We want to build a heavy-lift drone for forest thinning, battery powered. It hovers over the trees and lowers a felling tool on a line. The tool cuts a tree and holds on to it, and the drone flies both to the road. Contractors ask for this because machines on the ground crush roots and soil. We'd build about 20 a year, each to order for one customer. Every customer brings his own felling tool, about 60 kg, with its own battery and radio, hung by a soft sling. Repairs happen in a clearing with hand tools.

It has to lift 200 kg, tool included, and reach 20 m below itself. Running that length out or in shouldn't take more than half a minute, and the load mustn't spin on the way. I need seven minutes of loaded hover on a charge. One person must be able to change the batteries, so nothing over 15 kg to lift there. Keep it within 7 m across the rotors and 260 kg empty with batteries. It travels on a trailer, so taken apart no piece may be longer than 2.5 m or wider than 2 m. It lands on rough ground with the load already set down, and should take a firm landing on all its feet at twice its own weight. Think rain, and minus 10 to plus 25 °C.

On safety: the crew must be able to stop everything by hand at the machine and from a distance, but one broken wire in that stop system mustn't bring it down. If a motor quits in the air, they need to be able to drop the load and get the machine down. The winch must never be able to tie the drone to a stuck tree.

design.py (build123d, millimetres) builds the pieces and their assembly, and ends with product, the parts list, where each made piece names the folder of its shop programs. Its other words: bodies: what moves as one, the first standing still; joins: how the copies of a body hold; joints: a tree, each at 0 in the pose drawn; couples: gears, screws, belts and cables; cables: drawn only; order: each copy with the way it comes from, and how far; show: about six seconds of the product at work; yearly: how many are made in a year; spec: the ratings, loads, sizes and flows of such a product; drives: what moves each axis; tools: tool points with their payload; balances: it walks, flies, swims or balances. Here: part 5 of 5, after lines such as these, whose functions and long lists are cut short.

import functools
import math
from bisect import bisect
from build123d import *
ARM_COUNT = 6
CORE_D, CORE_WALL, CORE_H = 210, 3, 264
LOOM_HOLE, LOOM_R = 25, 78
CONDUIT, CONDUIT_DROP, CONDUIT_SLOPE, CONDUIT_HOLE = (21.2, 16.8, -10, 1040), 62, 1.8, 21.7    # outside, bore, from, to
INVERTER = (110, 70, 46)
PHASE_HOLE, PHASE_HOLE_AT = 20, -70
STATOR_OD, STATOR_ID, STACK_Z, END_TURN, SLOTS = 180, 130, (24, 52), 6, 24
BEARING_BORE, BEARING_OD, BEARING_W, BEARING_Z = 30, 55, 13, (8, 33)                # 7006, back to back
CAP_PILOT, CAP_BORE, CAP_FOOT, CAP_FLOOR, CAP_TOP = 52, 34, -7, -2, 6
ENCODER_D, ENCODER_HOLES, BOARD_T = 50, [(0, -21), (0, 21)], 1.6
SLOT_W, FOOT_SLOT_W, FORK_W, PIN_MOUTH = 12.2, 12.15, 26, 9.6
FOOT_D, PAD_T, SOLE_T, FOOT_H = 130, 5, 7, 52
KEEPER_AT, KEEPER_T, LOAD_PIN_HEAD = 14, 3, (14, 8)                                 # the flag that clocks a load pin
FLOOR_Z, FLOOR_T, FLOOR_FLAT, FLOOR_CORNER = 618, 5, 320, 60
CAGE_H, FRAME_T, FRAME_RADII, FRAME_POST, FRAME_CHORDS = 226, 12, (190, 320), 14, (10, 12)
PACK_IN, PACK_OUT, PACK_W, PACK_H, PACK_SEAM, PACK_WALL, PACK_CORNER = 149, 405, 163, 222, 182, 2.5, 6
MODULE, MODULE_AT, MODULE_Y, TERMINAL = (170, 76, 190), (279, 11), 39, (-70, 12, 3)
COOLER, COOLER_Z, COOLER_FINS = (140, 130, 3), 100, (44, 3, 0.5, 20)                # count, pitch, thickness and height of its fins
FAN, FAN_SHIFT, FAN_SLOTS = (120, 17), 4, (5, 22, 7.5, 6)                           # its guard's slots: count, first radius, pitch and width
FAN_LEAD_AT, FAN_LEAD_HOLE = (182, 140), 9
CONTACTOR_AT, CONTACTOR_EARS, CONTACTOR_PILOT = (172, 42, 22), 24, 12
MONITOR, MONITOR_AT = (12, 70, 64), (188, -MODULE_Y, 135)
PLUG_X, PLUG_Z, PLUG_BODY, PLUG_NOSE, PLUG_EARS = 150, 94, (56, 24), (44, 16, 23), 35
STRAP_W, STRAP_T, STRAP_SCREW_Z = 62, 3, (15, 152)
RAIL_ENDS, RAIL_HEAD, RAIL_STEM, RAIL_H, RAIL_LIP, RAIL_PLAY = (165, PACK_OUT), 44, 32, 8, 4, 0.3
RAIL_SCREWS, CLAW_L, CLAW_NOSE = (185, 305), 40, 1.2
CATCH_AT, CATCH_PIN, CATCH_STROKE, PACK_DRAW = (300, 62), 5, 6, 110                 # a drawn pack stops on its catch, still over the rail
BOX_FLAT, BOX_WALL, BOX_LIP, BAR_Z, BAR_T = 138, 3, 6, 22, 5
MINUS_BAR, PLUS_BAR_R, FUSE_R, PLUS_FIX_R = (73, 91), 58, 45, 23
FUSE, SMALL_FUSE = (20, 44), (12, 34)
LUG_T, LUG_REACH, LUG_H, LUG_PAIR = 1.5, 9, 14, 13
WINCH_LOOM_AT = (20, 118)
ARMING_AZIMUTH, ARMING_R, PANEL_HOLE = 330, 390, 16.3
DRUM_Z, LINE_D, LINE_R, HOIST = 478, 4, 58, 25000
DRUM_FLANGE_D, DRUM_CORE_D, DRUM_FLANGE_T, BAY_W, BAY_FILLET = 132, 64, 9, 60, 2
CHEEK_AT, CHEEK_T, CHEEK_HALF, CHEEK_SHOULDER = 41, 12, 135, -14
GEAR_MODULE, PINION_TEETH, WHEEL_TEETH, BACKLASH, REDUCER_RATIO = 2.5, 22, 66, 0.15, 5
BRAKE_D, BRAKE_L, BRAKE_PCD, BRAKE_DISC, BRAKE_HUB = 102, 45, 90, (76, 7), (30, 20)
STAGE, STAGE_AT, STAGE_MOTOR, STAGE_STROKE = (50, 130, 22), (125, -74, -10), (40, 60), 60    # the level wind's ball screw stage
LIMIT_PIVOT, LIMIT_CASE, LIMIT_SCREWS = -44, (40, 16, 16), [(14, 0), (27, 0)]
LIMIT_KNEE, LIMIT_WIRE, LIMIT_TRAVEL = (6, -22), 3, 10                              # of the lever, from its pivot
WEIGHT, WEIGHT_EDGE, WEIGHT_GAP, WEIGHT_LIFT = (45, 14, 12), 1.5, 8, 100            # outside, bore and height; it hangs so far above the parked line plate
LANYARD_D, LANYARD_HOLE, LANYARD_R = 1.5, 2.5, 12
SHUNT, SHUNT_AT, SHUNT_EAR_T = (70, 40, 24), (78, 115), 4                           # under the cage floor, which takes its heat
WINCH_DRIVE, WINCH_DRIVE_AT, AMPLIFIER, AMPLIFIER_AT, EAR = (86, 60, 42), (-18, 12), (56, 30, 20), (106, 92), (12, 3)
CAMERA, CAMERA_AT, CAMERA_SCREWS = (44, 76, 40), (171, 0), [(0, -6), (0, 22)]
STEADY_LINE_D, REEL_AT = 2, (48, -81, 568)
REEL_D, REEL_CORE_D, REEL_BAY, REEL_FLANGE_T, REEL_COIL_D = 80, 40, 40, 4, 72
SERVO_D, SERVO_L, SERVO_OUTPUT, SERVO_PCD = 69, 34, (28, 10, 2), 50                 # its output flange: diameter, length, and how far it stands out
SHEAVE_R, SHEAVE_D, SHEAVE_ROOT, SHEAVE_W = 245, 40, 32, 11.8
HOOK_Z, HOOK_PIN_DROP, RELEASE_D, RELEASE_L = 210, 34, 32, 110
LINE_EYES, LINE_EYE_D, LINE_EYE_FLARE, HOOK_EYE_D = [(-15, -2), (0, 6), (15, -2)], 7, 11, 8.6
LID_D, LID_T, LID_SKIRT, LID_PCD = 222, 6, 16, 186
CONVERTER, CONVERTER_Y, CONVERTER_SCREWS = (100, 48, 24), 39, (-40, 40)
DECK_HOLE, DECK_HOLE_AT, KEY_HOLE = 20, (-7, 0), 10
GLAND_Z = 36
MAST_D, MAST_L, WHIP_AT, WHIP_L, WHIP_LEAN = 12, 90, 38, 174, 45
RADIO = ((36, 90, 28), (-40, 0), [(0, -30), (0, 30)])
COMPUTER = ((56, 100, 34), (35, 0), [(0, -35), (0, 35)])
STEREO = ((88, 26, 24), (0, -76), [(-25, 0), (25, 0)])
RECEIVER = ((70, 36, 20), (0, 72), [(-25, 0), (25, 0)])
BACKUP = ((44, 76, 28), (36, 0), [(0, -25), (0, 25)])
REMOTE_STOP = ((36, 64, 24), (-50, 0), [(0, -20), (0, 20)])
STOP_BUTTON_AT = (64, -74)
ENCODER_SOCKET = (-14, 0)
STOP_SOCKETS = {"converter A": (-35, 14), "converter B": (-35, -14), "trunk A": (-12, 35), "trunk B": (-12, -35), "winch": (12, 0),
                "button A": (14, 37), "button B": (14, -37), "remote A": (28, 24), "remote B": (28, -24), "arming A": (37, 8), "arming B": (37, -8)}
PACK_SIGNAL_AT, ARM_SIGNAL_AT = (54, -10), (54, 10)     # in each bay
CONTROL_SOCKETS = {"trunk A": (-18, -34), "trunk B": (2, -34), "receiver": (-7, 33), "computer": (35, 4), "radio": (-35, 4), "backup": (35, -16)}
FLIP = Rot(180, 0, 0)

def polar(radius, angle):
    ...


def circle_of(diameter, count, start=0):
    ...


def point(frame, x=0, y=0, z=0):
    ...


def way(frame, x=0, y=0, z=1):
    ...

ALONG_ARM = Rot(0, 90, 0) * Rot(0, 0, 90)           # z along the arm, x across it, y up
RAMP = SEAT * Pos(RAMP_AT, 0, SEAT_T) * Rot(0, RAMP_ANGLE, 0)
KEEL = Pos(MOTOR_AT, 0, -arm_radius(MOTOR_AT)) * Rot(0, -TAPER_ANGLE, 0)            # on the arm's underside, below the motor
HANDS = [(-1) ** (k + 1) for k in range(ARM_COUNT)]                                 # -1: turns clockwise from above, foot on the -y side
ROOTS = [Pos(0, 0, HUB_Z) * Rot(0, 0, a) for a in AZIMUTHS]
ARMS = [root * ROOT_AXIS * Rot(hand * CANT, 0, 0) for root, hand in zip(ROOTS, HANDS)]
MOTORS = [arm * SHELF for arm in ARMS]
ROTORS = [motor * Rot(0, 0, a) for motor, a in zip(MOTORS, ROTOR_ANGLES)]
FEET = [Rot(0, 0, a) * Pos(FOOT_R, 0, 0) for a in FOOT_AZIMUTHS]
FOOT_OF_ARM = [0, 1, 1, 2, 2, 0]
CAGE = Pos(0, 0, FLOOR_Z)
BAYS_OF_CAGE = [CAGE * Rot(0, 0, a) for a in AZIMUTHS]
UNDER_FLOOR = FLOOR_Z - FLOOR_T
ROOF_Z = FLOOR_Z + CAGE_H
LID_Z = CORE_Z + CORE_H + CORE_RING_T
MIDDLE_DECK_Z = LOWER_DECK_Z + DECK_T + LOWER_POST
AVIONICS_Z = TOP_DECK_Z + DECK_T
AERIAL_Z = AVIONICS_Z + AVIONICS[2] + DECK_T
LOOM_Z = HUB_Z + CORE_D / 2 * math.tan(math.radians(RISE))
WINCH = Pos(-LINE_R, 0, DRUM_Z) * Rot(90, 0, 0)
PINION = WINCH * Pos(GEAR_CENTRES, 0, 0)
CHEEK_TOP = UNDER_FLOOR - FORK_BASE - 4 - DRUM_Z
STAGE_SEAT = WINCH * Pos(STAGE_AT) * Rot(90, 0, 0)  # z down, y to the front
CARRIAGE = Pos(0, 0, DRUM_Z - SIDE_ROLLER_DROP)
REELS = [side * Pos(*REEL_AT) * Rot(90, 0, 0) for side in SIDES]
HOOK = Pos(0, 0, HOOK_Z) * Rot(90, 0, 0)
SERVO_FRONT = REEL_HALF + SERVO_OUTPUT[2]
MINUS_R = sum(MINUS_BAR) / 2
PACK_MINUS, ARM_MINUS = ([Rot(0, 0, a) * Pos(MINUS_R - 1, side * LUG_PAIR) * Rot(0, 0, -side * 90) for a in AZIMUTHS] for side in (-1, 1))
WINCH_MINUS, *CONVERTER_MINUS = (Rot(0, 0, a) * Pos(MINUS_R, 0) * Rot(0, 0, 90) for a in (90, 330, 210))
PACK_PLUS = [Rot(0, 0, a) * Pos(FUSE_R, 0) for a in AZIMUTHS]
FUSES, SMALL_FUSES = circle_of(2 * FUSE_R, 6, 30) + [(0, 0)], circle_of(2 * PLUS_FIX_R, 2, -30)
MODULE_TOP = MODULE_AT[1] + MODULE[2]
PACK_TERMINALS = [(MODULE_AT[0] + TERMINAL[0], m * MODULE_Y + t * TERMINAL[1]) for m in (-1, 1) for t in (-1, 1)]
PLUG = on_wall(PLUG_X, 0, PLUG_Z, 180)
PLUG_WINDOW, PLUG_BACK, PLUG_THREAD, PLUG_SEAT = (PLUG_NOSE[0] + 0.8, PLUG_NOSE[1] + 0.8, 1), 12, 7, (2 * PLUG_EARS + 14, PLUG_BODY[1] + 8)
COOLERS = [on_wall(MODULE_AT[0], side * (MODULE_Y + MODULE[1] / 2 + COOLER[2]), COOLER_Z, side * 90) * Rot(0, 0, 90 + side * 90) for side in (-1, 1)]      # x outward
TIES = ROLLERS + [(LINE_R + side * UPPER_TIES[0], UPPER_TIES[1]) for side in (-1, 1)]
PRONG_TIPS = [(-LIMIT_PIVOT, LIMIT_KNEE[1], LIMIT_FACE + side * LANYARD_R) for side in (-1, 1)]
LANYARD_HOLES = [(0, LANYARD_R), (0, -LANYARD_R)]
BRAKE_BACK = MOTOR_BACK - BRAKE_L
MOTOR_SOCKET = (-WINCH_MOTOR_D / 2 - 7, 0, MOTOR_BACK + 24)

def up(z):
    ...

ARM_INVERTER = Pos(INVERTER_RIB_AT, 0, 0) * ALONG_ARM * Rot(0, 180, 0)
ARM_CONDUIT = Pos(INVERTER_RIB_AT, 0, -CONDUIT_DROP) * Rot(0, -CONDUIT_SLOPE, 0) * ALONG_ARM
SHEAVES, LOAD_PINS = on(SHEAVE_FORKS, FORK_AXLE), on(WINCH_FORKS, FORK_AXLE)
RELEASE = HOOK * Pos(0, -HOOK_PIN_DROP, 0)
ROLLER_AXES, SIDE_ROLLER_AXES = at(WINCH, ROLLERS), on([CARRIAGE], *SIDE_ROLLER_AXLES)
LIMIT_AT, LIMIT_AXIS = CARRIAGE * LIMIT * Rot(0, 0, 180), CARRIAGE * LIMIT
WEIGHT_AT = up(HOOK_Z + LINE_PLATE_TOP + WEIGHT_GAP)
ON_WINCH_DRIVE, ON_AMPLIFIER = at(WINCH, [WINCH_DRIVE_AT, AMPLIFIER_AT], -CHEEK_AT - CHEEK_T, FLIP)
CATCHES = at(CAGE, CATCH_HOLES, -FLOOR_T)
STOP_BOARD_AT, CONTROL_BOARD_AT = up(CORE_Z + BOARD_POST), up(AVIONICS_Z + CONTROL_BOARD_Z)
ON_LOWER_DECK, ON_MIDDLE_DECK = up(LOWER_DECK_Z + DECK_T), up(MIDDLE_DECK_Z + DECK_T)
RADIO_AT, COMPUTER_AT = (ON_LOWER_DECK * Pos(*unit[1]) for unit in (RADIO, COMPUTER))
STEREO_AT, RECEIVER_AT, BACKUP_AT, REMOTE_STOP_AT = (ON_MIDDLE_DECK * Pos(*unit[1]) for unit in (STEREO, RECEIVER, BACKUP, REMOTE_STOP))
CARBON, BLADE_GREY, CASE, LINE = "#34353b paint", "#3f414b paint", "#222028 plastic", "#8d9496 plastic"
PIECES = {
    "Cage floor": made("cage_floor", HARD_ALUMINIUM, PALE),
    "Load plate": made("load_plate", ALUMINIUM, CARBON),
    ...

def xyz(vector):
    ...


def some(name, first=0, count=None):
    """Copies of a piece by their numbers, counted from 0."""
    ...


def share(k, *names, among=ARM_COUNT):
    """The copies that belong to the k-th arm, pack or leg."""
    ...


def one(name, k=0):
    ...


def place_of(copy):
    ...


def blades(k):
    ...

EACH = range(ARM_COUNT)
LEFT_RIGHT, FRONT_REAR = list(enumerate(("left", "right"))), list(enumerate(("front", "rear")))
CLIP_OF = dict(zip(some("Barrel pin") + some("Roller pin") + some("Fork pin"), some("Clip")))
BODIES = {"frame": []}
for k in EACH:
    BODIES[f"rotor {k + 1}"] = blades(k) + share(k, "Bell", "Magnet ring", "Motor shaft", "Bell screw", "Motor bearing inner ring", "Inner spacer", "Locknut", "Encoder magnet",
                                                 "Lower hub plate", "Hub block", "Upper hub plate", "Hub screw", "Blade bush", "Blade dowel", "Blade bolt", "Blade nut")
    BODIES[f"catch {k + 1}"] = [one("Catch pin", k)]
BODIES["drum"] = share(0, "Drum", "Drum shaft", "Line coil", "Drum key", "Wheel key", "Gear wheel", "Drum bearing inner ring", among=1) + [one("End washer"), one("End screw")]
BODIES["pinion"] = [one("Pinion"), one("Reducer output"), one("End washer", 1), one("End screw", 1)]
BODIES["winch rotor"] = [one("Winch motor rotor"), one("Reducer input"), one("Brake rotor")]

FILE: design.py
for k, side in LEFT_RIGHT:
    BODIES[f"{side} sheave"] = share(k, "Sheave", "Sheave bush", among=2)
    BODIES[f"{side} reel"] = share(k, "Reel", "Reel coil", "Reel screw", "Reel servo output", among=2)
    BODIES[f"{side} roller"] = share(k, "Roller", "Roller bush", among=2)
for k, side in FRONT_REAR:
    BODIES[f"{side} roller"] = share(k, "Side roller", "Side roller bush", among=2)
BODIES["carriage"] = share(0, "Carriage", "Level wind slider", "Carriage screw", "Roller pin", "Limit switch", "Limit screw", among=1) + [CLIP_OF[pin] for pin in some("Roller pin")]
BODIES["limit lever"] = [one("Limit lever")]
BODIES["limit weight"] = [one("Limit weight")]
BODIES["line plate"] = [one("Line plate")]
BODIES["hook"] = [one("Load release"), some("Fork pin")[-1], some("Clip")[-1]]

# Machine screws without a lock nut have a locking patch (DIN 267-28); those through the hub's lid, the grommets, the aerials and the foot of the busbar box go in with sealant; neither is drawn
JOINS = [[one("Core tube"), one(name), "weld"] for name in ("Load plate", "Core stiffener", "Core ring")]

for k in EACH:
    left, right = one("Root shell left", k), one("Root shell right", k)
    JOINS += [[one("Hub web", k), one(name), "weld"] for name in ("Core tube", "Load plate")]
    JOINS += [[left, right, "weld"], [left, one("Root shell right", (k + 1) % ARM_COUNT), "weld"]]
    JOINS += [[shell, other, "weld"] for shell in (left, right) for other in (one("Root sleeve", k), one("Core tube"), one("Load plate"))]
    left, right = one("Arm shell left", k), one("Arm shell right", k)
    JOINS += [[left, other, "weld"] for other in [right] + share(k, "Inverter rib", "Middle rib", "Outer rib")]
    JOINS += [[shell, other, "weld"] for shell in (left, right) for other in share(k, "Ramp", "Motor seat")] + [[right, one("Inverter rib", k), "weld"], [*share(k, "Ramp", "Motor seat"), "weld"]]
    JOINS += [[one("Conduit", k), one("Inverter rib", k), "glue"]]
    JOINS += [[part, shell, "glue"] for part in share(k, "Nut block", "Mouth ring", "Nose ring") for shell in (left, right)]
    JOINS += [[one(a, k), one(b, k), "glue"] for a, b in (("Motor stator", "Stator carrier"), ("Magnet ring", "Bell"), ("Encoder magnet", "Motor shaft"))]
    JOINS += [[ring, one("Stator carrier", k), "press"] for ring in share(k, "Motor bearing outer ring")]
    JOINS += [[bush, blade, "glue"] for j, blade in enumerate(blades(k)) for bush in share(2 * k + j, "Blade bush", among=2 * ARM_COUNT)]
    JOINS += [[pin, one("Lower hub plate", k), "press"] for pin in share(k, "Blade dowel")]
    JOINS += [[part, one("Pack case", k), "glue"] for part in share(k, "Cell module", "Burst vent", "Pack plug")] + [[one("Cell monitor", k), one("Cell module", 2 * k), "glue"]]
    JOINS += [[*pair, "glue"] for pair in (*zip(share(k, "Cooler"), share(k, "Cell module")), *zip(share(k, "Cooler gasket"), share(k, "Cooler")), share(k, "Pack gasket", "Pack lid"))]
    JOINS += [[part, one("Pack case", k), "snap"] for part in share(k, "Fan grommet")]
    JOINS += [[nut, one("Pack case", k), "press"] for nut in share(k, "Strap insert")]                      # pressed in hot: the plastic flows into their knurls
    JOINS += [[one("Frame nut", k), one("Load plate"), "press"]]                                            # clinched: the sheet flows into its knurl
    JOINS += [[one("Plate grommet", k), one("Motor shelf", k), "snap"], [one("Core grommet", k), one("Core tube"), "snap"], [one("Loom grommet", k), one("Load plate"), "snap"]]
for name in ("Upper", "Inner"):
    for k, end in enumerate(some(f"{name} strut end")):
        JOINS += [[end, one(f"{name} strut", k // 2), "glue"], [one(f"{name} cross pin", k), end, "press"]]
for k in range(3):
    JOINS += [[one("Foot pad", k), one("Foot", k), "glue"], [one("Hatch gasket", k), one("Hatch cover", k), "glue"]]
for k in range(2):
    JOINS += [[bush, one(name, k), "press"] for name in ("Sheave", "Roller", "Side roller") for bush in share(k, f"{name} bush", among=2)] + [[one("Reel coil", k), one("Reel", k), "linked"]]
JOINS += [[clip, pin, "snap"] for pin, clip in CLIP_OF.items()]
JOINS += [[one("Plate grommet", 6), one("Hub lid"), "snap"], [one("Plate grommet", 7), one("Top deck"), "snap"], [one("Floor grommet"), one("Cage floor"), "snap"],
          [one("Deck grommet"), one("Lower deck"), "snap"], [one("Deck grommet", 1), one("Middle deck"), "snap"],
          [one("Avionics gasket"), one("Aerial plate"), "glue"], [one("Box gasket"), one("Busbar box"), "glue"], [one("Line coil"), one("Drum"), "linked"]]


def hinge(name, moves, frame, base="frame"):
    return {"name": name, "type": "hinge", "on": base, "moves": moves, "at": xyz(frame.position), "axis": xyz(way(frame))}


def idler(name, frame, base="frame"):
    return hinge(name, name, frame, base)


def cord(name, moves, start, base, span):
    return {"name": name, "type": "cord", "on": base, "moves": moves, "at": xyz(start), "axis": [0, 0, -1], "range": span}


LANYARD_TOPS = [point(LIMIT_AXIS, x, y - LIMIT_WIRE / 2, z) for x, y, z in PRONG_TIPS]
TRAVERSE = (BAY_W - LINE_D) / 2
PAY_OUT = math.radians(LINE_R - LINE_D / 2)         # of line for each degree of the full drum; it falls to 0.59 on the bare core
JOINTS = [hinge(f"rotor {k + 1}", f"rotor {k + 1}", MOTORS[k] * up(BEARING_Z[1])) for k in EACH] + [
    hinge("winch", "drum", WINCH * FLIP), hinge("pinion", "pinion", PINION * up(CHEEK_AT) * FLIP), hinge("winch rotor", "winch rotor", PINION * FLIP),
    *[hinge(f"{side} reel", f"{side} reel", REELS[k] * up(SERVO_FRONT)) for k, side in LEFT_RIGHT],
    *[idler(f"{side} {name}", frames[k]) for name, frames in (("sheave", SHEAVES), ("roller", ROLLER_AXES)) for k, side in LEFT_RIGHT],
    *[idler(f"{side} roller", SIDE_ROLLER_AXES[k], "carriage") for k, side in FRONT_REAR],
    # The level wind follows the winch's encoder, one line's width for each turn of the drum, and turns back at each flange.
    {**hinge("level wind", "carriage", STAGE_SEAT * up(STAGE[2]) * Rot(90, 0, 0)), "type": "slide", "range": [-TRAVERSE, TRAVERSE]},
    # The encoder stops the winch at both ends, with five turns left on the drum at the bottom. The last metre up is run at 0.2 m/s, and the count is set anew on the limit switch at each take-off.
    cord("hoist", "line plate", CARRIAGE.position, "carriage", [0, HOIST]),
    {**hinge("limit lever", "limit lever", LIMIT_AXIS * up(LIMIT_CASE[2]), "carriage"), "range": [0, LIMIT_TRAVEL], "holds_by": [one("Limit switch"), one("Limit lever")]},
    cord("limit weight", "limit weight", LANYARD_TOPS[0], "limit lever", [-WEIGHT_LIFT, 0]),
    {**hinge("hook swing", "hook", RELEASE, "line plate"), "slack": True},
    *[{**hinge(f"catch {k + 1}", f"catch {k + 1}", CATCHES[k] * FLIP), "type": "slide", "range": [0, CATCH_STROKE], "holds_by": share(k, "Catch body", "Catch pin")} for k in EACH]]
COUPLES = [{"follows": "pinion", "drive": "winch", "ratio": -WHEEL_TEETH / PINION_TEETH, "between": [one("Pinion"), one("Gear wheel")]},
           {"follows": "winch rotor", "drive": "pinion", "ratio": REDUCER_RATIO, "between": [one("Reducer input"), one("Reducer output")], "unit": True},
           {"follows": "hoist", "drive": "winch", "ratio": round(PAY_OUT, 3), "drum": one("Line coil")}]
# Level wind: 17 mm/s at the winch's top speed; the payload, swung out by 15 degrees, asks 510 N.
# Winch: 9 N m through 15 to 1. The payload asks 110 N m and the brake holds 180. The peak of 200 puts 67 N m and 2.6 kN on the reducer, 144 MPa on the wheel's key, and 3.6 kN on the hook.
# The drive's limit falls with each layer, to 120 on the bare drum, where the brake holds 5.3 kN.
DRIVES = [{"joint": f"rotor {k + 1}", "by": share(k, "Motor stator", "Magnet ring"), "rated": 65, "peak": 100, "speed": 12000, "brake": False} for k in EACH] + [
    {"joint": "winch", "by": [one("Winch motor stator"), one("Winch motor rotor")], "rated": 124, "peak": 200, "speed": 1500, "brake": True},
    {"joint": "level wind", "by": [one("Level wind stage"), one("Level wind slider")], "rated": 700, "peak": 1000, "speed": 25, "brake": False},
    *[{"joint": f"{side} reel", "by": [one("Reel servo case", k), one("Reel servo output", k)], "rated": 1.1, "peak": 2.5, "speed": 2700, "brake": False} for k, side in LEFT_RIGHT]]

# ================================================================ order of assembly
ABOVE, BELOW = (0, 0, 1), (0, 0, -1)
WORLD = Location()


def put(copies, frame=WORLD, side=ABOVE, travel=60):
    return {"put": [copies] if isinstance(copies, str) else copies, "from": xyz(way(frame, *side)), "travel": travel}


def bring(copy, *moves):
    return {"put": [copy], "path": [xyz(move) for move in moves]}


def drive(copies, travel=50, side=ABOVE):
    """Screws, nuts and pins come along their own axes; those that lie alike share a step."""
    steps = {}
    for copy in copies:
        steps.setdefault(tuple(round(v, 3) + 0 for v in way(place_of(copy), *side)), []).append(copy)
    return [put(alike, place_of(alike[0]), side, travel) for alike in steps.values()]


def pin_and_clip(pins):
    return drive(pins, 60) + drive([CLIP_OF[pin] for pin in pins], 20, (-1, 0, 0))


def group(name, first, *steps):
    flat = [s for step in steps for s in (step if isinstance(step, list) else [step])]
    return {"group": name, "steps": [{"put": [first] if isinstance(first, str) else first}] + flat}


def bearing(name, k):
    return [one(f"{name} bearing inner ring", k), one(f"{name} bearing outer ring", k)]


def root_steps(k):
    return [group(f"root {k + 1}", one("Root sleeve", k), put(one("Root shell left", k), ROOTS[k], (0, 1, 0), 150), put(one("Root shell right", k), ROOTS[k], (0, -1, 0), 150)),
            put(f"@root {k + 1}", ARMS[k], (1, 0, 0), 300)]


def motor_steps(k):
    """The bearings go in first, and guide the shaft before the magnets reach the stator."""
    m = MOTORS[k]
    return [group(f"bell {k + 1}", one("Bell", k), put(one("Magnet ring", k), m, BELOW), put(one("Motor shaft", k), m, BELOW, 80), drive(share(k, "Bell screw")),
                  put(one("Encoder magnet", k), m, BELOW, 20)),
            group(f"motor {k + 1}", one("Stator carrier", k), put(bearing("Motor", 2 * k + 1), m, BELOW), put(share(k, "Inner spacer", "Outer spacer"), m, BELOW),
                  put(bearing("Motor", 2 * k), m, BELOW), put(one("Motor stator", k), m), put(f"@bell {k + 1}", m, ABOVE, 90), put(one("Locknut", k), m, BELOW),
                  put(one("Wave spring", k), m, BELOW), put(one("Bearing cap", k), m, BELOW), drive(share(k, "Cap screw")), put(one("Motor shelf", k), m, BELOW), drive(share(k, "Carrier screw")),
                  put(one("Plate grommet", k), m, BELOW, 20), put(one("Encoder board", k), m, BELOW), drive(share(k, "Encoder screw")))]


def arm_steps(k):
    arm, side = ARMS[k], (0, -1, 0)
    return motor_steps(k) + [
        group(f"arm {k + 1}", one("Arm shell left", k), put(share(k, "Inverter rib", "Middle rib", "Outer rib", "Motor seat"), arm, side, 200), put(one("Arm shell right", k), arm, side, 200),
              put(one("Ramp", k), arm * RAMP), put(one("Nut block", k), MOTORS[k], ABOVE, 80), put(one("Nose ring", k), arm, (-1, 0, 0), 260), put(one("Mouth ring", k), arm, (-1, 0, 0)),
              put(one("Conduit", k), arm * ARM_CONDUIT, BELOW, 1350), put(one("Strut barrel", k), arm * KEEL, BELOW), drive(share(k, "Barrel screw")), put(one("Inverter", k), arm, (-1, 0, 0), 320),
              drive(some("Inverter screw", 4 * k, 4), 320), put(f"@motor {k + 1}", MOTORS[k]), drive(share(k, "Shelf screw"), 100)),
        put(f"@arm {k + 1}", arm, (1, 0, 0), 300), *drive(share(k, "Arm screw"))]


def strut_steps(name, k, among):
    tube, (high, low) = one(f"{name} strut", k), share(k, f"{name} strut end", among=among)
    return [group(tube, tube, put(high, place_of(tube), BELOW, 80), put(low, place_of(tube), ABOVE, 80), drive(share(k, f"{name} cross pin", among=among))),
            put(f"@{tube}", place_of(tube), ABOVE, 60)]


def leg_steps(f):
    arms = [k for k in EACH if FOOT_OF_ARM[k] == f]
    steps = [s for k in arms for s in strut_steps("Upper", k, ARM_COUNT) + pin_and_clip([one("Barrel pin", k)])]
    steps += strut_steps("Inner", f, 3) + pin_and_clip([one("Fork pin", ARM_COUNT + 2 * f)])
    return steps + [group(f"foot {f + 1}", one("Foot", f), put(one("Foot pad", f), WORLD, BELOW)), put(f"@foot {f + 1}", WORLD, BELOW),
                    *pin_and_clip([one("Fork pin", k) for k in arms + [ARM_COUNT + 2 * f + 1]])]


def pack_steps(k):
    bay = BAYS_OF_CAGE[k]
    return [group(f"module {k + 1}", one("Cell module", 2 * k), put(one("Cell monitor", k), bay, (-1, 0, 0), 20)),
            group(f"pack lid {k + 1}", one("Pack lid", k), put(one("Pack gasket", k), WORLD, BELOW, 30)),
            *[group(cooler, cooler, drive([gasket], 20, BELOW)) for cooler, gasket in zip(share(k, "Cooler"), share(k, "Cooler gasket"))],
            group(f"pack {k + 1}", one("Pack case", k), drive(share(k, "Strap insert"), 20), drive(share(k, "Fan grommet"), 20, BELOW), put(one("Contactor", k), travel=200), drive(share(k, "Contactor screw"), 200),
                  bring(one("Pack plug", k), way(bay * PLUG, 0, 0, -1) * 28, Vector(0, 0, 120)), drive(share(k, "Plug screw")),
                  put(one("Burst vent", k), travel=200),
                  put(f"@module {k + 1}", travel=200), put(one("Cell module", 2 * k + 1), travel=200), [put(f"@{cooler}", place_of(cooler), ABOVE, 20) for cooler in share(k, "Cooler")], put(one("Pack fuse", k)),
                  drive(share(k, "Cell terminal screw")), put(f"@pack lid {k + 1}"), drive(share(k, "Pack washer"), 10), drive(share(k, "Pack lid screw")),
                  put(one("Pack strap", k), bay, (1, 0, 0), 20), drive(share(k, "Strap screw"))),
            {**put(f"@pack {k + 1}", bay, (1, 0, 0), 300), "aside": {one("Catch pin", k): [0, 0, -CATCH_STROKE]}}]


def rotor_steps(k):
    r = ROTORS[k]
    return [*[group(blade, blade, drive(share(2 * k + j, "Blade bush", among=2 * ARM_COUNT), 30)) for j, blade in enumerate(blades(k))],
            group(f"rotor {k + 1}", one("Lower hub plate", k), drive(share(k, "Blade dowel"), 20), put(one("Hub block", k), r), [put(f"@{blade}", place_of(blade)) for blade in blades(k)],
                  put(one("Upper hub plate", k), r), drive(share(k, "Blade bolt")), drive(share(k, "Blade nut"))),
            put(f"@rotor {k + 1}", r), *drive(share(k, "Hub screw"), 60)]


def bushed(name, k):
    """A sheave or roller with its bushes, each pressed in from its own end."""
    return group(one(name, k), one(name, k), [put(bush, place_of(bush), side, 20) for bush, side in zip(share(k, f"{name} bush", among=2)[::-1], (ABOVE, BELOW))])


def reel_steps(k):
    reel = REELS[k]
    return [group(f"reel {k + 1}", one("Reel bracket", k), put([one("Reel servo case", k), one("Reel servo output", k)], reel, BELOW), drive(share(k, "Servo screw", among=2)),
                  put(one("Reel", k), reel, BELOW), drive(share(k, "Reel screw", among=2)), {"put": [one("Reel coil", k)], "in_place": "wound"}),
            bring(f"@reel {k + 1}", way(reel) * 60, way(reel, 1, 0, 0) * 40, Vector(0, 0, -300)), *drive(share(k, "Bracket screw", among=2)),
            bushed("Sheave", k), put("@" + one("Sheave", k), WORLD, BELOW), *pin_and_clip([some("Fork pin")[k - 3]])]


def frame_bolt_step(k):
    """The bolt comes into the frame's window from the side."""
    return bring(one("Frame bolt", k), Vector(0, 0, -28), way(place_of(one("Cage frame", k))) * 40, Vector(0, 0, -CAGE_H))


FRONT, BACK = ABOVE, BELOW
WINCH_STEPS = [
    group("drum", one("Drum shaft"), put(bearing("Drum", 0), WINCH, FRONT, 180), put(one("Drum key"), WINCH, (1, 0, 0), 20), put(one("Drum"), WINCH, FRONT, 180),
          put(bearing("Drum", 1), WINCH, FRONT), put(one("Wheel key"), WINCH, (1, 0, 0), 20), {"put": some("Line coil"), "in_place": "wound"}),
    group("gear motor", [one("Reducer case"), one("Reducer output"), one("Reducer input")], put([one("Winch motor stator"), one("Winch motor rotor")], WINCH, BACK),
          drive(some("Winch motor screw"), 110), put([one("Winch brake"), one("Brake rotor")], WINCH, BACK), drive(some("Brake screw"), 70), put(one("Winch encoder"), WINCH, BACK),
          drive(some("Winch encoder screw"))),
    group("rear cheek", one("Rear cheek"), put([one("Winch inverter"), one("Load amplifier")], WINCH, BACK), drive(some("Ear screw"))),
    *[bushed(name, k) for name in ("Roller", "Side roller") for k in range(2)],
    group("carriage", one("Carriage"), [put(f"@{roller}", WORLD, BELOW, 30) for roller in some("Side roller")], drive(some("Roller pin"), 80),
          drive([CLIP_OF[pin] for pin in some("Roller pin")], 20, (-1, 0, 0)), put([one("Limit switch"), one("Limit lever")], WINCH, FRONT, 80), drive(some("Limit screw"))),
    group("winch", one("Front cheek"), put(one("Down camera"), WINCH, FRONT), drive(some("Camera screw")), put(some("Tie"), WINCH, BACK), drive(some("Tie screw", 0, len(TIES))),
          [put(f"@{roller}", WINCH, BACK, 100) for roller in some("Roller")], put("@drum", WINCH, BACK, 160), put("@rear cheek", WINCH, BACK, 100), drive(some("Tie screw", len(TIES))),
          put("@gear motor", WINCH, BACK, 160), drive(some("Reducer screw")),
          put(one("Guard plate"), WINCH, FRONT), put(one("Gear wheel"), WINCH, FRONT), put(one("Pinion"), WINCH, FRONT), put(some("End washer"), WINCH, FRONT),
          drive(some("End screw")), put(one("Guard rim"), WINCH, FRONT), put(one("Guard plate", 1), WINCH, FRONT), drive(some("Guard screw")),
          put([one("Level wind stage"), one("Level wind slider")], WORLD, BELOW), drive(some("Stage screw")), put("@carriage", WORLD, BELOW), drive(some("Carriage screw"))),
    put(one("Shunt regulator"), WORLD, BELOW), *drive(some("Shunt screw")),
    put("@winch", WORLD, BELOW), *drive(some("Load pin"), 40), *drive(some("Keeper screw"), 20), *reel_steps(0), *reel_steps(1)]
CAGE_STEPS = [
    put(some("Fork"), WORLD, BELOW), *drive(some("Fork screw")), *[put(share(k, "Catch body", "Catch pin"), WORLD, BELOW, 20) for k in EACH],
    put(some("Floor grommet"), WORLD, BELOW, 20), put(some("Rail")), *drive(some("Rail screw")), put(one("Busbar box")), *drive(some("Box screw"), 240),
    put([one("Minus bar"), one("Plus bar")], travel=240), *drive(some("Bar screw") + some("Lug"), 240), *drive(some("Bar terminal screw") + some("Branch fuse") + some("Converter fuse"), 240),
    *drive(some("Pack socket")), *drive(some("Socket screw")), put(one("Box gasket"), travel=20)]
HUB_STEPS = [
    group("hub", one("Load plate"), put(some("Frame nut"), travel=20), put(one("Core tube")), put(one("Core stiffener"), travel=80), put(some("Hub web"), travel=280), put(one("Core ring")), [s for k in EACH for s in root_steps(k)],
          put(some("Loom grommet"), WORLD, BELOW, 20), drive(some("Core grommet"), 20, BELOW), put(one("Arming socket"), WORLD, BELOW), drive([one("Panel nut")], 20),
          drive(some("Board post"), 300), put(one("Stop board"), travel=300), drive(some("Stop board screw"), 300),
          put(some("Cage frame"), WORLD, BELOW, 30), [frame_bolt_step(k) for k in EACH], drive(some("Frame screw", 2 * ARM_COUNT), 400)),
    put("@hub", travel=240), *drive(some("Frame screw", 0, 2 * ARM_COUNT)),
    *[step for k, cover in enumerate(some("Hatch cover")) for step in (group(cover, cover, drive([one("Hatch gasket", k)], 20, BELOW)), put(f"@{cover}", place_of(cover), ABOVE, 20))],
    *drive(some("Hatch screw"), 20),
    group("lid", one("Hub lid"), put(one("Plate grommet", 6), WORLD, BELOW, 20), put(some("Converter"), WORLD, BELOW), drive(some("Converter screw"))),
    put("@lid"), *drive(some("Lid screw")), *drive(some("Damper"))]
STACK_STEPS = [
    group("lower deck", one("Lower deck"), put(one("Deck grommet"), WORLD, BELOW, 20), put([one("Radio"), one("Vision computer")]), drive(some("Unit screw", 0, 4))),
    put("@lower deck"), *drive(some("Lower post")),
    group("middle deck", one("Middle deck"), put(one("Deck grommet", 1), WORLD, BELOW, 20), put([one(n) for n in ("Stereo camera", "Satellite receiver", "Backup battery", "Remote stop", "Stop button")]),
          drive(some("Unit screw", 4) + [one("Panel nut", 1)])),
    put("@middle deck"), *drive(some("Upper post")),
    group("aerials", one("Aerial plate"), put(one("Avionics gasket"), WORLD, BELOW, 20), put([one("Mast")] + some("Whip aerial")), drive(some("Mast nut") + some("Whip nut"), 20), put(one("Satellite aerial"))),
    group("top deck", one("Top deck"), put(one("Avionics box")), drive(some("Avionics screw", 0, 4)), put(one("Plate grommet", 7), WORLD, BELOW, 20),
          put(one("Control board"), travel=80), drive(some("Control board screw"), 80), drive(some("Gland") + some("Static vent"), 20), drive(some("Gland nut"), 15), put("@aerials"),
          drive(some("Avionics washer"), 10), drive(some("Avionics screw", 4), 20)),
    put("@top deck"), *drive(some("Top deck screw"))]
ORDER = [{"put": [one("Cage floor")]}, *CAGE_STEPS, *HUB_STEPS, *WINCH_STEPS, *STACK_STEPS, *[s for k in EACH for s in arm_steps(k)], *[s for f in range(3) for s in leg_steps(f)],
         *[s for k in EACH for s in pack_steps(k)], *drive(some("Lock screw")), *[s for k in EACH for s in rotor_steps(k)],
         put(one("Limit weight"), WORLD, BELOW), group("hook", one("Line plate"), put(one("Load release"), WORLD, BELOW), pin_and_clip(some("Fork pin")[-1:])), put("@hook", WORLD, (0, -1, 0), 100),
         put(one("Arming plug"), WORLD, BELOW, 30)]

# ================================================================ cables and lines
# 355 V bus    six packs in parallel, each 96S 6.3 Ah behind its 80 A fuse and contactor; 215 A in loaded hover, 340 A at most. 8.6 mm2 leads, for 80 A fuses.
#              It floats, watched by the packs' insulation monitors; the 24 V return is bonded to the airframe at one post of the stop board.
# 24 V rails   A and B, each from its own 250 W converter on a 3 A fuse, with its own 5 A fuse on the stop board; 2.5 A together, and either flies the aircraft alone.
#              A converter's lead has two cores of 1.5 mm2 and a 23 A plug. The backup battery feeds each rail through a fuse and a diode, closes the contactors at the start, and is charged from them.
# 5 V, 3.3 V   regulators on the control board, 1 A; neither rail leaves it. The satellite receiver has a 5 V regulator of its own there, behind a 250 mA fuse, and 1 kilohm in each signal.
#              Each inverter gives 5 V, 0.3 A to its own encoder, and feeds its own fans.
# Stop chain   in each rail, behind a 1 A fuse, a pole of the stop button, a pole of the arming plug and a contact of the remote stop in series, each on its own lead. Any of the three opens both
#              chains, and with them all contactors and the brake; one open contact, lead or rail changes nothing. The remote stop is the crew's: it doesn't pass through the
#              flight processor, and starts open, so nothing is live until whoever put the arming plug in has left the rotors and reset it from the transmitter.
# Contactor coils    24 V 0.08 A each, from both chains through two diodes and a 250 mA fuse of the pack's own. A fault there costs that pack; five hover the load at 43 A each.
# Cell monitors      a standing 24 V through a fuse each, ground, and isolated CAN in the pack's signal lead; they are read before the contactors close.
# Coolers' fans      two in each pack, 24 V 0.25 A each, from the monitor's isolated supply, which runs on the pack's own cells; a lead through each side wall.
# Rotor motors       an inverter in each arm (80 A peak for the motor's 67 A), fed from its 80 A branch fuse and the minus bar; three phase leads to the stator.
#                    Its signal lead has the enable behind 4.7 kilohms, so that a short there stops that rotor alone; CAN; and a PWM line that takes over if CAN fails.
# Rotor encoders     encoder board under each shaft, on the inverter's encoder input; the stator's thermistor has its own lead. The inverters' signal sockets are isolated from the bus.
# Winch motor        its own inverter (20 A peak for 14 A) on the middle fuse; three phase leads, and the encoder's lead.
# Winch 24 V         from converter B ahead of its rail, through an 8 A fuse and a MOSFET that either chain holds on. The inverter passes it, with CAN, to brake (1 A, closes when dead),
#                    reel servos (2.5 A each), level wind (0.8 A) and load amplifier. The shunt regulator on the same terminals burns the 70 W that the reels give back in lowering.
#                    The lead from the stop board has two cores of 0.5 mm2 for each pole.
# Top limit          the switch has its own lead to one hoist-inhibit input of the inverter. It stops hoisting and nothing else: lowering stays free, and only the stop chain opens the enable.
# Overload           the load pins are on the amplifier, whose relay opens the other hoist-inhibit input over 330 kg; the inverter then gives line until the load falls or is released.
# Control board      two trunks from the stop board (a rail, CAN and three PWM lines each); fused leads to radio (both rails) and vision computer (rail A); leads to receiver and backup battery.
#                    It carries two inertial sensors, a compass and the barometer.
# Cameras            both on the vision computer, which sends their video to the radio by Ethernet. Aerials: two leads from the radio to the whips, one from the receiver up the mast.
# The leads end in keyed plugs or in lugs, and are tied into looms; plugs, ties and the lugs off the bars aren't drawn
POWER, TRUNK, SIGNAL, THIN = 5, 4, 3, 2
PLUS, MINUS, PHASE, SHEATH, ROPE = "#d8641e plastic", "black rubber", "#d8a01e plastic", "#2a2a2e plastic", "#1c8f9c plastic"


def via(frame, *places):
    return [point(frame, *place) for place in places]


def course(corners, widest):
    """Straight runs between the corners, joined by bends as wide as they leave room for."""
    runs = [b - a for a, b in zip(corners, corners[1:])]
    ways = [run.normalized() for run in runs]
    turns = [0, *(math.tan(math.radians(a.get_angle(b)) / 2) for a, b in zip(ways, ways[1:])), 0]
    radii = [min(run.length / max(a + b, 1e-6), widest) for run, a, b in zip(runs, turns, turns[1:])]
    stops = [(corners[0], ways[0])]
    for k in range(1, len(runs)):
        radius = min(radii[k - 1], radii[k])
        before, after, middle = corners[k] - ways[k - 1] * radius * turns[k], corners[k] + ways[k] * radius * turns[k], (ways[k - 1] + ways[k]).normalized()
        crown = corners[k] + (ways[k] - ways[k - 1]).normalized() * radius * (math.hypot(1, turns[k]) - 1) if turns[k] > 0.5 else None
        stops += [(before, ways[k - 1]), *([(crown, middle)] if crown else []), (after, ways[k])]
    stops.append((corners[-1], ways[-1]))
    return [stop for k, stop in enumerate(stops) if k == len(stops) - 1 or (stops[k + 1][0] - stop[0]).length > 0.5]


def cable(d, finish, corners, widest=None, body="frame"):
    return {"d": d, "finish": finish, "through": [[body, xyz(p), xyz(w)] for p, w in course(corners, widest or 8 * d)]}


def hanging(d, top, low):
    """A line that falls from a place on one body to a place on another."""
    return {"d": d, "finish": LINE, "through": [[body, xyz(place), BELOW] for body, place in (top, low)]}


def slack(frame, radius, start, low, rise, turns=1):
    """Corners of a service loop about the frame's z."""
    return via(frame, *[(*polar(radius * math.sqrt(2), start + 90 * k), low + rise * k / 4) for k in range(4 * turns)])


def lid_slack(number, start):
    """Lets the hub's lid be lifted far enough to unplug what hangs on it."""
    return slack(WORLD, 30 + 3 * number, start, LOOM_Z + 36 + 2 * number, 16)


def pack_cables(bay):
    (x, minus), *_, (_, plus) = PACK_TERMINALS
    lug, pins, (cx, cy, cz), (mx, my, mz) = MODULE_TOP + TERMINAL[2] + POWER / 2, point(PLUG, 0, 0, -PLUG_BACK).X, CONTACTOR_AT, MONITOR_AT
    posts, face = cz + 56, mx - MONITOR[0] / 2
    (hole, high), fan_x, fan_y = FAN_LEAD_AT, MODULE_AT[0] + FAN_SHIFT - FAN[0] / 2, point(COOLERS[1], 0, 0, COOLER_FINS[3] + 4).Y
    return [cable(POWER, PLUS, via(bay, (x - 3.8, plus, lug), (cx, cy - 9, lug), (cx, cy - 9, posts)), 20),
            cable(POWER, PLUS, via(bay, (cx, cy + 9, posts), (cx, cy + 9, PLUG_Z), (pins + 23, 16, PLUG_Z), (pins, 16, PLUG_Z))),
            cable(POWER, MINUS, via(bay, (x - 3.8, minus, lug), (cx - 3, minus - 6, lug), (cx - 3, minus - 6, PLUG_Z), (pins + 23, -16, PLUG_Z), (pins, -16, PLUG_Z)), 16),
            cable(SIGNAL, SHEATH, via(bay, (face, my, mz + 40), (face - 14, my, mz + 40), (face - 14, 0, mz), (pins + 24, 0, PLUG_Z + 18), (pins + 24, 0, PLUG_Z), (pins, 0, PLUG_Z))),
            cable(SIGNAL, SHEATH, via(bay, (face, my + 20, mz + 20), (face - 10, my + 20, mz + 20), (cx - 3, 8, mz - 10), (cx, 8, 35), (cx, cy - 18, 35))),
            *[cable(THIN, SHEATH, via(bay, (mx, a, mz + MONITOR[2]), (mx, a, MODULE_TOP + 16.5), (x + 25, b, MODULE_TOP + 16.5), (x + 25, b, MODULE_TOP)), 8) for a, b in ((my - 20, my - 25), (my + 30, MODULE_Y))],
            *[cable(THIN, SHEATH, via(bay, (hole + 3, my + side * MONITOR[1] / 2, high), (hole, side * (PACK_W / 2 - 5), high), (hole, side * (PACK_W / 2 + 10), high), (fan_x - 12, side * fan_y, high),
                                      (fan_x, side * fan_y, high)), 8) for side in (-1, 1)],
            cable(1.5, "stainless steel", via(bay, (PACK_OUT + STRAP_T + 4, 0, RAIL_H / 2 - 5), (PACK_OUT + STRAP_T + 4, 0, -35), (RAIL_SCREWS[1] + 8, 0, -35), (RAIL_SCREWS[1] + 8, 0, -FLOOR_T)), 25)]       # the lock screw's lanyard


FUSE_TOP, SOCKET_PINS = BAR_Z + BAR_T + FUSE[1] + 6, BOX_FLAT - 28
UNDER_ROOF, LOOM_HIGH = CAGE_H - 14, LOOM_Z - FLOOR_Z
STOP_PLUG_Z = STOP_BOARD_AT.position.Z + BOARD_T


def out_of_lug(lug, height):
    return via(CAGE * lug, (LUG_REACH, 0, BAR_Z + BAR_T + LUG_H), (LUG_REACH, 0, height))


def through_roof(bay, x, y, height, start=UNDER_ROOF - 14):
    """A lane in the bay's loom hole, up to a height above the stop board."""
    return via(bay, (LOOM_R + x, y, start), (LOOM_R + x, y, STOP_PLUG_Z - FLOOR_Z + height))


def down_to(socket, height, bay=CAGE):
    return via(bay, *[(*socket, STOP_PLUG_Z - FLOOR_Z + z) for z in (height, 0)])


def feeder_cables(k):
    """From a pack's socket to the bars, and from the bars through the hub to the inverter in the arm above it."""
    bay, fuse, loom = BAYS_OF_CAGE[k], polar(FUSE_R, 30), LOOM_Z - STOP_PLUG_Z

    def into_arm(y, z):
        """Two spare turns let the arm come off its sleeve before it is unplugged."""
        return (via(bay, (CORE_D / 2 + 60, y, LOOM_HIGH + z)) + slack(ARMS[k] * ALONG_ARM, 42, 135, 380 + 2 * y, 50, 2)
                + via(ARMS[k] * ARM_INVERTER, (-4 * y, 18, 260), (-4 * y, 18, INVERTER[2])))

    return [cable(POWER, PLUS, out_of_lug(PACK_PLUS[k], PLUG_Z) + via(bay, (FUSE_R + 40, 16, PLUG_Z), (SOCKET_PINS, 16, PLUG_Z))),
            cable(POWER, MINUS, out_of_lug(PACK_MINUS[k], 55) + via(bay, (MINUS_R, -16, PLUG_Z), (SOCKET_PINS, -16, PLUG_Z))),
            cable(SIGNAL, SHEATH, via(bay, (SOCKET_PINS, 0, PLUG_Z), (92, 0, PLUG_Z), (88, -12, 140)) + through_roof(bay, -2, -6.5, 26) + down_to(PACK_SIGNAL_AT, 26, bay)),
            cable(POWER, PLUS, via(bay, (*fuse, FUSE_TOP), (*fuse, PLUG_Z + 15)) + through_roof(bay, 3.5, 3, loom) + into_arm(3, 0), 18),
            cable(POWER, MINUS, out_of_lug(ARM_MINUS[k], 110) + through_roof(bay, 3.5, -3, loom, 150) + into_arm(-3, 0), 18),
            cable(SIGNAL, SHEATH, down_to(ARM_SIGNAL_AT, loom + 5, bay)[::-1] + via(bay, (LOOM_R, 0, LOOM_HIGH + 5)) + into_arm(0, 5))]


def motor_cables(k):
    arm, motor = ARMS[k], MOTORS[k]

    def along_arm(y, radius, angle):
        """From its place in the inverter's socket, through its lane in the conduit."""
        bend = INVERTER[2] + 24
        return via(arm * ARM_INVERTER, (-y, -18, INVERTER[2]), (-y, -18, bend)) + via(arm * ARM_CONDUIT, *[(*polar(radius, angle), z) for z in (-bend, CONDUIT[3] + 40)])

    phases = [cable(POWER, PHASE, along_arm(y, 3.2, lane) + via(motor, (PHASE_HOLE_AT + dx, dy, -36), (PHASE_HOLE_AT + dx, dy, 8), (PHASE_HOLE_AT + dx - 4, 1.5 * dy, STACK_Z[0] - END_TURN)))
              for y, lane, (dx, dy) in zip((8, 0, -8), (330, 90, 210), circle_of(6.4, 3, 60))]
    return phases + [cable(SIGNAL, SHEATH, along_arm(18, 6, 30) + via(motor, (PHASE_HOLE_AT, 12, -32), (*ENCODER_SOCKET, -30), (*ENCODER_SOCKET, CAP_FOOT - BOARD_T))),
                     cable(THIN, SHEATH, along_arm(-18, 6, 150) + via(motor, (PHASE_HOLE_AT + 5, 0, -44), (PHASE_HOLE_AT + 5, 0, 8), (PHASE_HOLE_AT - 1, 0, STACK_Z[0] - END_TURN)))]


def converter_cables(k, rail):
    bay, side, under, loop = BAYS_OF_CAGE[3 * k], 1 - 2 * k, LID_Z - CONVERTER[2], 7 + 3 * k
    fuse, socket = SMALL_FUSES[k], STOP_SOCKETS[f"converter {rail}"]

    def rise(across, number):
        return (through_roof(bay, -6.5, across, 40) + lid_slack(number, 180 * k + 45)
                + via(WORLD, *[(side * 40, side * CONVERTER_Y + side * 4 * across, z) for z in (under - 40, under)]))

    return [cable(SIGNAL, PLUS, via(CAGE, (*fuse, BAR_Z + BAR_T + SMALL_FUSE[1] + 6), (*fuse, PLUG_Z + 20)) + rise(1.6, loop)),
            cable(SIGNAL, MINUS, out_of_lug(CONVERTER_MINUS[k], PLUG_Z + 20) + rise(-1.6, loop + 1)),
            cable(POWER, SHEATH, down_to(socket, 70)[::-1] + lid_slack(loop + 2, 180 - side * 45) + via(WORLD, *[(socket[0], side * CONVERTER_Y, z) for z in (under - 40, under)]))]


def lid_lane(angle, z, radius=4.6):
    """A place in the way that runs up through lid and decks."""
    x, y = polar(radius, angle)
    return Vector(DECK_HOLE_AT[0] + x, DECK_HOLE_AT[1] + y, z)

def winch_cables():
    """The lines run above z = 590 and below z = 430 where these pass the cheeks' ends, 35 or more away."""
    bay, outside = BAYS_OF_CAGE[1], CHEEK_HALF + 11
    drive_back, amplifier_back = (point(frame, 0, 0, size[2]).Y for frame, size in ((ON_WINCH_DRIVE, WINCH_DRIVE), (ON_AMPLIFIER, AMPLIFIER)))
    amplifier, socket = point(ON_AMPLIFIER, 0, 0, AMPLIFIER[2] / 2), point(PINION, *MOTOR_SOCKET)
    over_cheek, low = DRUM_Z + CHEEK_TOP + 10, LOAD_PINS[0].position.Z - 20

    def down_floor(angle, top, bottom, radius=3.8):
        x, y = polar(radius, angle)
        return via(WORLD, *[(WINCH_LOOM_AT[0] + x, WINCH_LOOM_AT[1] + y, z) for z in (FLOOR_Z + top, bottom)])

    def from_drive(x, y, z):
        return via(WORLD, (x, drive_back, z), (x, y, z))

    def down_to_drive(angle, top, turn, x, z):
        """Between the left reel's servo and the motor."""
        down = down_floor(angle, top, turn)
        return down + from_drive(x, down[1].Y, z)[::-1]

    def from_load_pin(k):
        return via(LOAD_PINS[k], *[(0, y, FORK_W / 2 + 5.5) for y in (LOAD_PIN_HEAD[0] / 2, 20)])

    def round_cheek(k, lane, x):
        down = from_load_pin(k)
        end = math.copysign(outside, down[1].X)
        return down + via(WORLD, (end, down[1].Y, low), (end, lane, low), (x, lane, over_cheek), (x, amplifier.Y, over_cheek), (x, amplifier.Y, amplifier.Z + AMPLIFIER[1] / 2))

    near, limit = from_load_pin(3), point(LIMIT_AT, LIMIT_CASE[0] - LIMIT_CASE[1] / 2, 0, LIMIT_CASE[2] / 2)
    drive_foot, drive_side = point(ON_WINCH_DRIVE, -30, WINCH_DRIVE[1] / 2, WINCH_DRIVE[2] / 2), point(ON_WINCH_DRIVE, WINCH_DRIVE[0] / 2).X
    stage = point(STAGE_SEAT, -STAGE_MOTOR[0] / 2, -(STAGE[1] + STAGE_MOTOR[1]) / 2 - 10, STAGE_MOTOR[0] / 2)
    # The limit switch's lead bows out behind the rear cheek, and is still slack with the level wind at its front end
    limit_loop = [["carriage", xyz(limit), [-1, 0, 0]], ["carriage", xyz(limit + Vector(-15, 15, 0)), [0, 1, 0]], ["frame", xyz(drive_foot + Vector(10, 20, -50)), ABOVE], ["frame", xyz(drive_foot), ABOVE]]
    left_servo, right_servo = (point(reel, *polar(SERVO_D / 2, a), SERVO_FRONT + SERVO_L / 2) for reel, a in zip(REELS, (-45, 180)))
    drive_end = point(ON_WINCH_DRIVE, -WINCH_DRIVE[0] / 2, -18, WINCH_DRIVE[2] / 2)
    lens_top = point(WINCH, CAMERA_AT[0], CAMERA_AT[1] + CAMERA[1] / 2, CHEEK_AT + CHEEK_T + CAMERA[2] / 2)
    computer = COMPUTER_AT * Pos(-COMPUTER[0][0] / 2, 0, COMPUTER[0][2] / 2)
    return [cable(POWER, PLUS, via(CAGE, (0, 0, FUSE_TOP), (0, 0, 135)) + down_to_drive(30, 135, 560, -44, 492)),
            cable(POWER, MINUS, out_of_lug(WINCH_MINUS, 75) + down_to_drive(150, 75, 565, -52, 500)),
            cable(POWER, SHEATH, (through_roof(bay, -2.5, 6, 34, 190) + down_to(STOP_SOCKETS["winch"], 34))[::-1] + down_to_drive(250, 150, 568, -56, 508)),
            *[cable(POWER, PHASE, from_drive(-50, socket.Y, socket.Z + z) + [socket + Vector(0, 0, z)]) for z in (-12, -5, 2)],
            *[cable(SIGNAL, SHEATH, from_drive(x, end.Y, end.Z) + [end]) for x, end in ((-62, point(PINION, -BRAKE_D / 2, 0, BRAKE_BACK + BRAKE_L / 2)), (-72, point(PINION, -22, 0, BRAKE_BACK - 5)))],
            cable(SIGNAL, SHEATH, from_drive(-102, left_servo.Y, 514) + [left_servo]),
            cable(SIGNAL, SHEATH, [drive_end, *via(WORLD, (-outside - 6, drive_end.Y, drive_end.Z), (-outside - 6, right_servo.Y, right_servo.Z)), right_servo]),
            cable(SIGNAL, SHEATH, via(WORLD, (26, amplifier_back, 562), (26, 88, 562), (-16, 88, 515), (drive_side, 88, 515))),
            cable(SIGNAL, SHEATH, via(WORLD, (66, 100, UNDER_FLOOR - SHUNT[2]), (66, 100, 570), (26, 92, 562), (-16, 92, 515), (drive_side, 92, 515))),
            cable(SIGNAL, SHEATH, from_drive(-85, stage.Y, 468) + via(WORLD, (-85, stage.Y, stage.Z)) + [stage]),
            *[cable(THIN, SHEATH, round_cheek(*route), 10) for route in ((0, 20, 66), (1, 10, 42), (2, 20, 30))],
            cable(THIN, SHEATH, near + via(WORLD, (96, near[1].Y, low), (96, near[1].Y, amplifier.Z), (amplifier.X + AMPLIFIER[0] / 2, near[1].Y, amplifier.Z)), 7),
            {"d": THIN, "finish": SHEATH, "through": limit_loop},
            cable(SIGNAL, SHEATH, [lens_top, *via(WORLD, (lens_top.X, lens_top.Y, 536), (outside + 6, lens_top.Y, 536), (outside + 6, WINCH_LOOM_AT[1], 536))] + down_floor(310, 155, 585, 4.8)[::-1]
                  + through_roof(bay, -6.5, -1.6, 40, 185) + lid_slack(6, 135) + [lid_lane(330, LID_Z - 70), lid_lane(330, computer.position.Z), point(computer, 0, lid_lane(330, 0).Y)])]


def stack_cables():
    top = CONTROL_BOARD_AT.position.Z + BOARD_T

    def onto_control(socket, height, shift=0):
        x, y = CONTROL_SOCKETS[socket]
        return via(WORLD, *[(x, y + shift, z) for z in (top + height, top)])

    def face(frame, unit, x=0, y=0, along=0, out=0):
        length, width, height = unit[0]
        return point(frame, x * (length / 2 + out) + along * abs(y), y * (width / 2 + out) + along * abs(x), height / 2)

    def rise(start, angle, z, radius=4.6):
        return [start, lid_lane(angle, start.Z, radius), lid_lane(angle, z, radius)]

    def through_gland(frame, unit, side, socket):
        gland = AVIONICS_Z + GLAND_Z
        x, y = CONTROL_SOCKETS[socket]
        return [face(frame, unit, side), *via(WORLD, (side * 142, 0, frame.position.Z + unit[0][2] / 2), (side * 142, 0, MIDDLE_DECK_Z + 30), (side * 112, 0, gland), (x, 0, gland), (x, y, top))]

    def to_whip(side, angle):
        return rise(face(RADIO_AT, RADIO, 1, along=side * 12), angle, top + 22, 5.4) + via(WORLD, (side * WHIP_AT, 0, top + 30), (side * WHIP_AT, 0, AERIAL_Z - 9))

    def down_hub(angle, radius, number, start, socket):
        """From the lid down to the stop board."""
        return [lid_lane(angle, LID_Z - 70, radius)] + lid_slack(number, start)[::-1] + down_to(STOP_SOCKETS[socket], 80)

    def chain(k, rail):
        """The leads of one rail: its trunk, and its poles of button, remote stop and arming plug."""
        side, (x, y), under_deck, arming = 1 - 2 * k, STOP_BUTTON_AT, LID_Z + LID_T + 14, CAGE * Rot(0, 0, ARMING_AZIMUTH)
        trunk, button, remote, bay, past = 260 - 25 * side, 60 + 20 * side, 180 - 30 * side, BAYS_OF_CAGE[-k], side * (FRAME_T / 2 + 2)
        return [cable(TRUNK, SHEATH, onto_control(f"trunk {rail}", 34)[::-1] + [lid_lane(trunk, top + 34, 4.8)] + down_hub(trunk, 4.8, k, 180 - side * 45, f"trunk {rail}")),
                cable(THIN, SHEATH, via(WORLD, (x + 3 * side, y, ON_MIDDLE_DECK.position.Z - 26), (x + 3 * side, y, under_deck), (30 + 3 * side, 12 + 3 * side, under_deck))
                      + [lid_lane(button, under_deck, 5)] + down_hub(button, 5, 2 + k, side * 45, f"button {rail}"), 8),
                cable(THIN, SHEATH, [face(REMOTE_STOP_AT, REMOTE_STOP, 1, along=6 * side), lid_lane(remote, REMOTE_STOP_AT.position.Z + REMOTE_STOP[0][2] / 2, 2.3)]
                      + down_hub(remote, 2.3, 4 + k, side * 45, f"remote {rail}"), 8),
                cable(THIN, SHEATH, via(arming, *[(r, across, UNDER_ROOF) for r, across in ((ARMING_R - 10.3, side * 4), (FRAME_RADII[1] + 25, past), (FRAME_RADII[0] - 9, past),
                                                                                           (FRAME_RADII[0] - 19, side * 1.2), (BOX_FLAT - 5, side * 1.2))])
                      + through_roof(bay, 2, -8 * side, 36, UNDER_ROOF) + down_to(STOP_SOCKETS[f"arming {rail}"], 36), 10)]

    stereo, computer = face(STEREO_AT, STEREO, y=1, along=-3), face(COMPUTER_AT, COMPUTER, -1, along=-22)
    video = face(RADIO_AT, RADIO, 1, along=30)
    return [*chain(0, "A"), *chain(1, "B"),
            cable(SIGNAL, SHEATH, through_gland(COMPUTER_AT, COMPUTER, 1, "computer"), 9.5), cable(SIGNAL, SHEATH, through_gland(RADIO_AT, RADIO, -1, "radio"), 9.5),
            cable(TRUNK, SHEATH, [video, Vector(computer.X, video.Y, video.Z)]),
            *[cable(THIN, colour, rise(face(BACKUP_AT, BACKUP, -1, along=2 * side - 2), 340 + 15 * side, top + 24, 5.4) + onto_control("backup", 24, 1.5 * side))
              for colour, side in ((PLUS, 1), (MINUS, -1))],
            cable(THIN, PLUS, rise(face(BACKUP_AT, BACKUP, -1, along=4), 0, top + 28, 1.5) + onto_control("backup", 28, 4)),
            cable(SIGNAL, SHEATH, rise(face(RECEIVER_AT, RECEIVER, y=-1, along=-7), 75, top + 24) + onto_control("receiver", 24)),
            cable(SIGNAL, SHEATH, rise(stereo, 330, computer.Z + 2) + [Vector(lid_lane(330, 0).X, computer.Y, computer.Z), computer], 10),
            cable(THIN, SHEATH, rise(face(RECEIVER_AT, RECEIVER, y=-1, along=5), 30, top + 10, 5.4) + via(WORLD, (0, 0, top + 30), (0, 0, AERIAL_Z + MAST_L + 10))),
            cable(THIN, SHEATH, to_whip(1, 115)), cable(THIN, SHEATH, to_whip(-1, 180))]


def lines():
    """The hoist line falls between the rollers and through the limit weight; a steadying line runs from each reel over its sheave; all three end in the line plate."""
    found = [cable(LINE_D, LINE, [point(WINCH, LINE_R), CARRIAGE.position], body="carriage"),
             hanging(LINE_D, ("carriage", CARRIAGE.position), ("line plate", point(HOOK, 0, LINE_EYES[1][1] + 11.5))),
             *[hanging(LANYARD_D, ("limit lever", top), ("limit weight", point(WEIGHT_AT, *hole))) for top, hole in zip(LANYARD_TOPS, LANYARD_HOLES)]]
    coil, groove = (REEL_COIL_D + STEADY_LINE_D) / 2, (SHEAVE_ROOT + STEADY_LINE_D) / 2 + 0.1
    for reel, sheave, eye in zip(REELS, SHEAVES, LINE_EYES[::2]):
        centre, count, quits = point(reel.inverse(), *sheave.position), 4, -34
        leaves = math.degrees(math.atan2(centre.Y, centre.X) + math.acos((coil - groove) / centre.length))
        step = (quits - leaves) / count
        wrap = via(reel * Pos(centre), *[polar(groove / math.cos(math.radians(step / 2)), leaves + (k + 0.5) * step) for k in range(count)])
        heading = (point(HOOK, *eye) - wrap[-1]).normalized()
        run = cable(STEADY_LINE_D, LINE, [point(reel, *polar(coil, leaves)), *wrap, wrap[-1] + Vector(heading.X, 0, heading.Z) * 20], SHEAVE_D / 2)
        found.append({**run, "through": run["through"] + [["line plate", xyz(point(HOOK, *eye) - heading * 12.2), xyz(heading)]]})
    return found


def tethers():
    """The ground crew's tether is tied round the core under the lid, and two slack lines lead from its knot to each front foot."""
    front = -FLOOR_FLAT - 50
    fork, knot = Vector(0, front + 65, ROOF_Z + 150), Vector(0, front, 100)
    found = [cable(8, ROPE, [Vector(0, -LID_D / 2, LID_Z - 4), Vector(0, -190, LID_Z - 4), fork, Vector(0, front, ROOF_Z + 20), knot], 120)]
    found += [cable(5, ROPE, [fork + Vector(0, 0, 3), fork + Vector(side * 25, -20, -70), fork + Vector(side * 70, -35, -125)], 80) for side in (-1, 1)]
    for foot in (FEET[0], FEET[2]):
        end = point(foot, -FOOT_D / 2, 0, PAD_T + SOLE_T / 2)
        for sag, bow in ((0.3, 0), (0.45, -160)):
            low = knot + (end - knot) * sag + Vector(0, bow, 0)
            found.append(cable(4, ROPE, [knot, Vector(low.X, low.Y, end.Z), end], 6000))
    return found


CABLES = (lines() + tethers() + winch_cables() + stack_cables() + converter_cables(0, "A") + converter_cables(1, "B")
          + [c for k in EACH for c in pack_cables(BAYS_OF_CAGE[k]) + feeder_cables(k) + motor_cables(k)])


def spin(turns):
    return {f"rotor {k + 1}": HANDS[k] * 360 * turns for k in EACH}


def hoist(turns):
    return {joint: degrees * turns for joint, degrees in (("winch", 360), ("left reel", -540), ("right reel", -540), ("left sheave", 1100), ("right sheave", 1100), ("left roller", -1120), ("level wind", LINE_D))}


product = {
    "name": "Six-rotor tree-thinning aircraft", "yearly": 20, "balances": True,
    "pieces": PIECES, "bodies": BODIES, "joins": JOINS, "joints": JOINTS, "couples": COUPLES, "drives": DRIVES, "cables": CABLES, "order": ORDER,
    "tools": [{"on": one("Load release"), "at": xyz(point(RELEASE, 0, -RELEASE_L - 48, 0)), "payload_kg": 200}],
    "show": [{"move": spin(2), "seconds": 1.2}, {"move": {**spin(7), **hoist(3)}, "seconds": 2, "steady": True},
             {"move": spin(9), "seconds": 0.8, "steady": True}, {"move": {**spin(14), **hoist(0)}, "seconds": 2, "steady": True}],
    "spec": {"grams": 205000, "volts": 355, "watts": 68000, "hot": {module: 55 for module in some("Cell module")}, "loads": [{"joint": "winch", "newton_metres": 110}]},
}
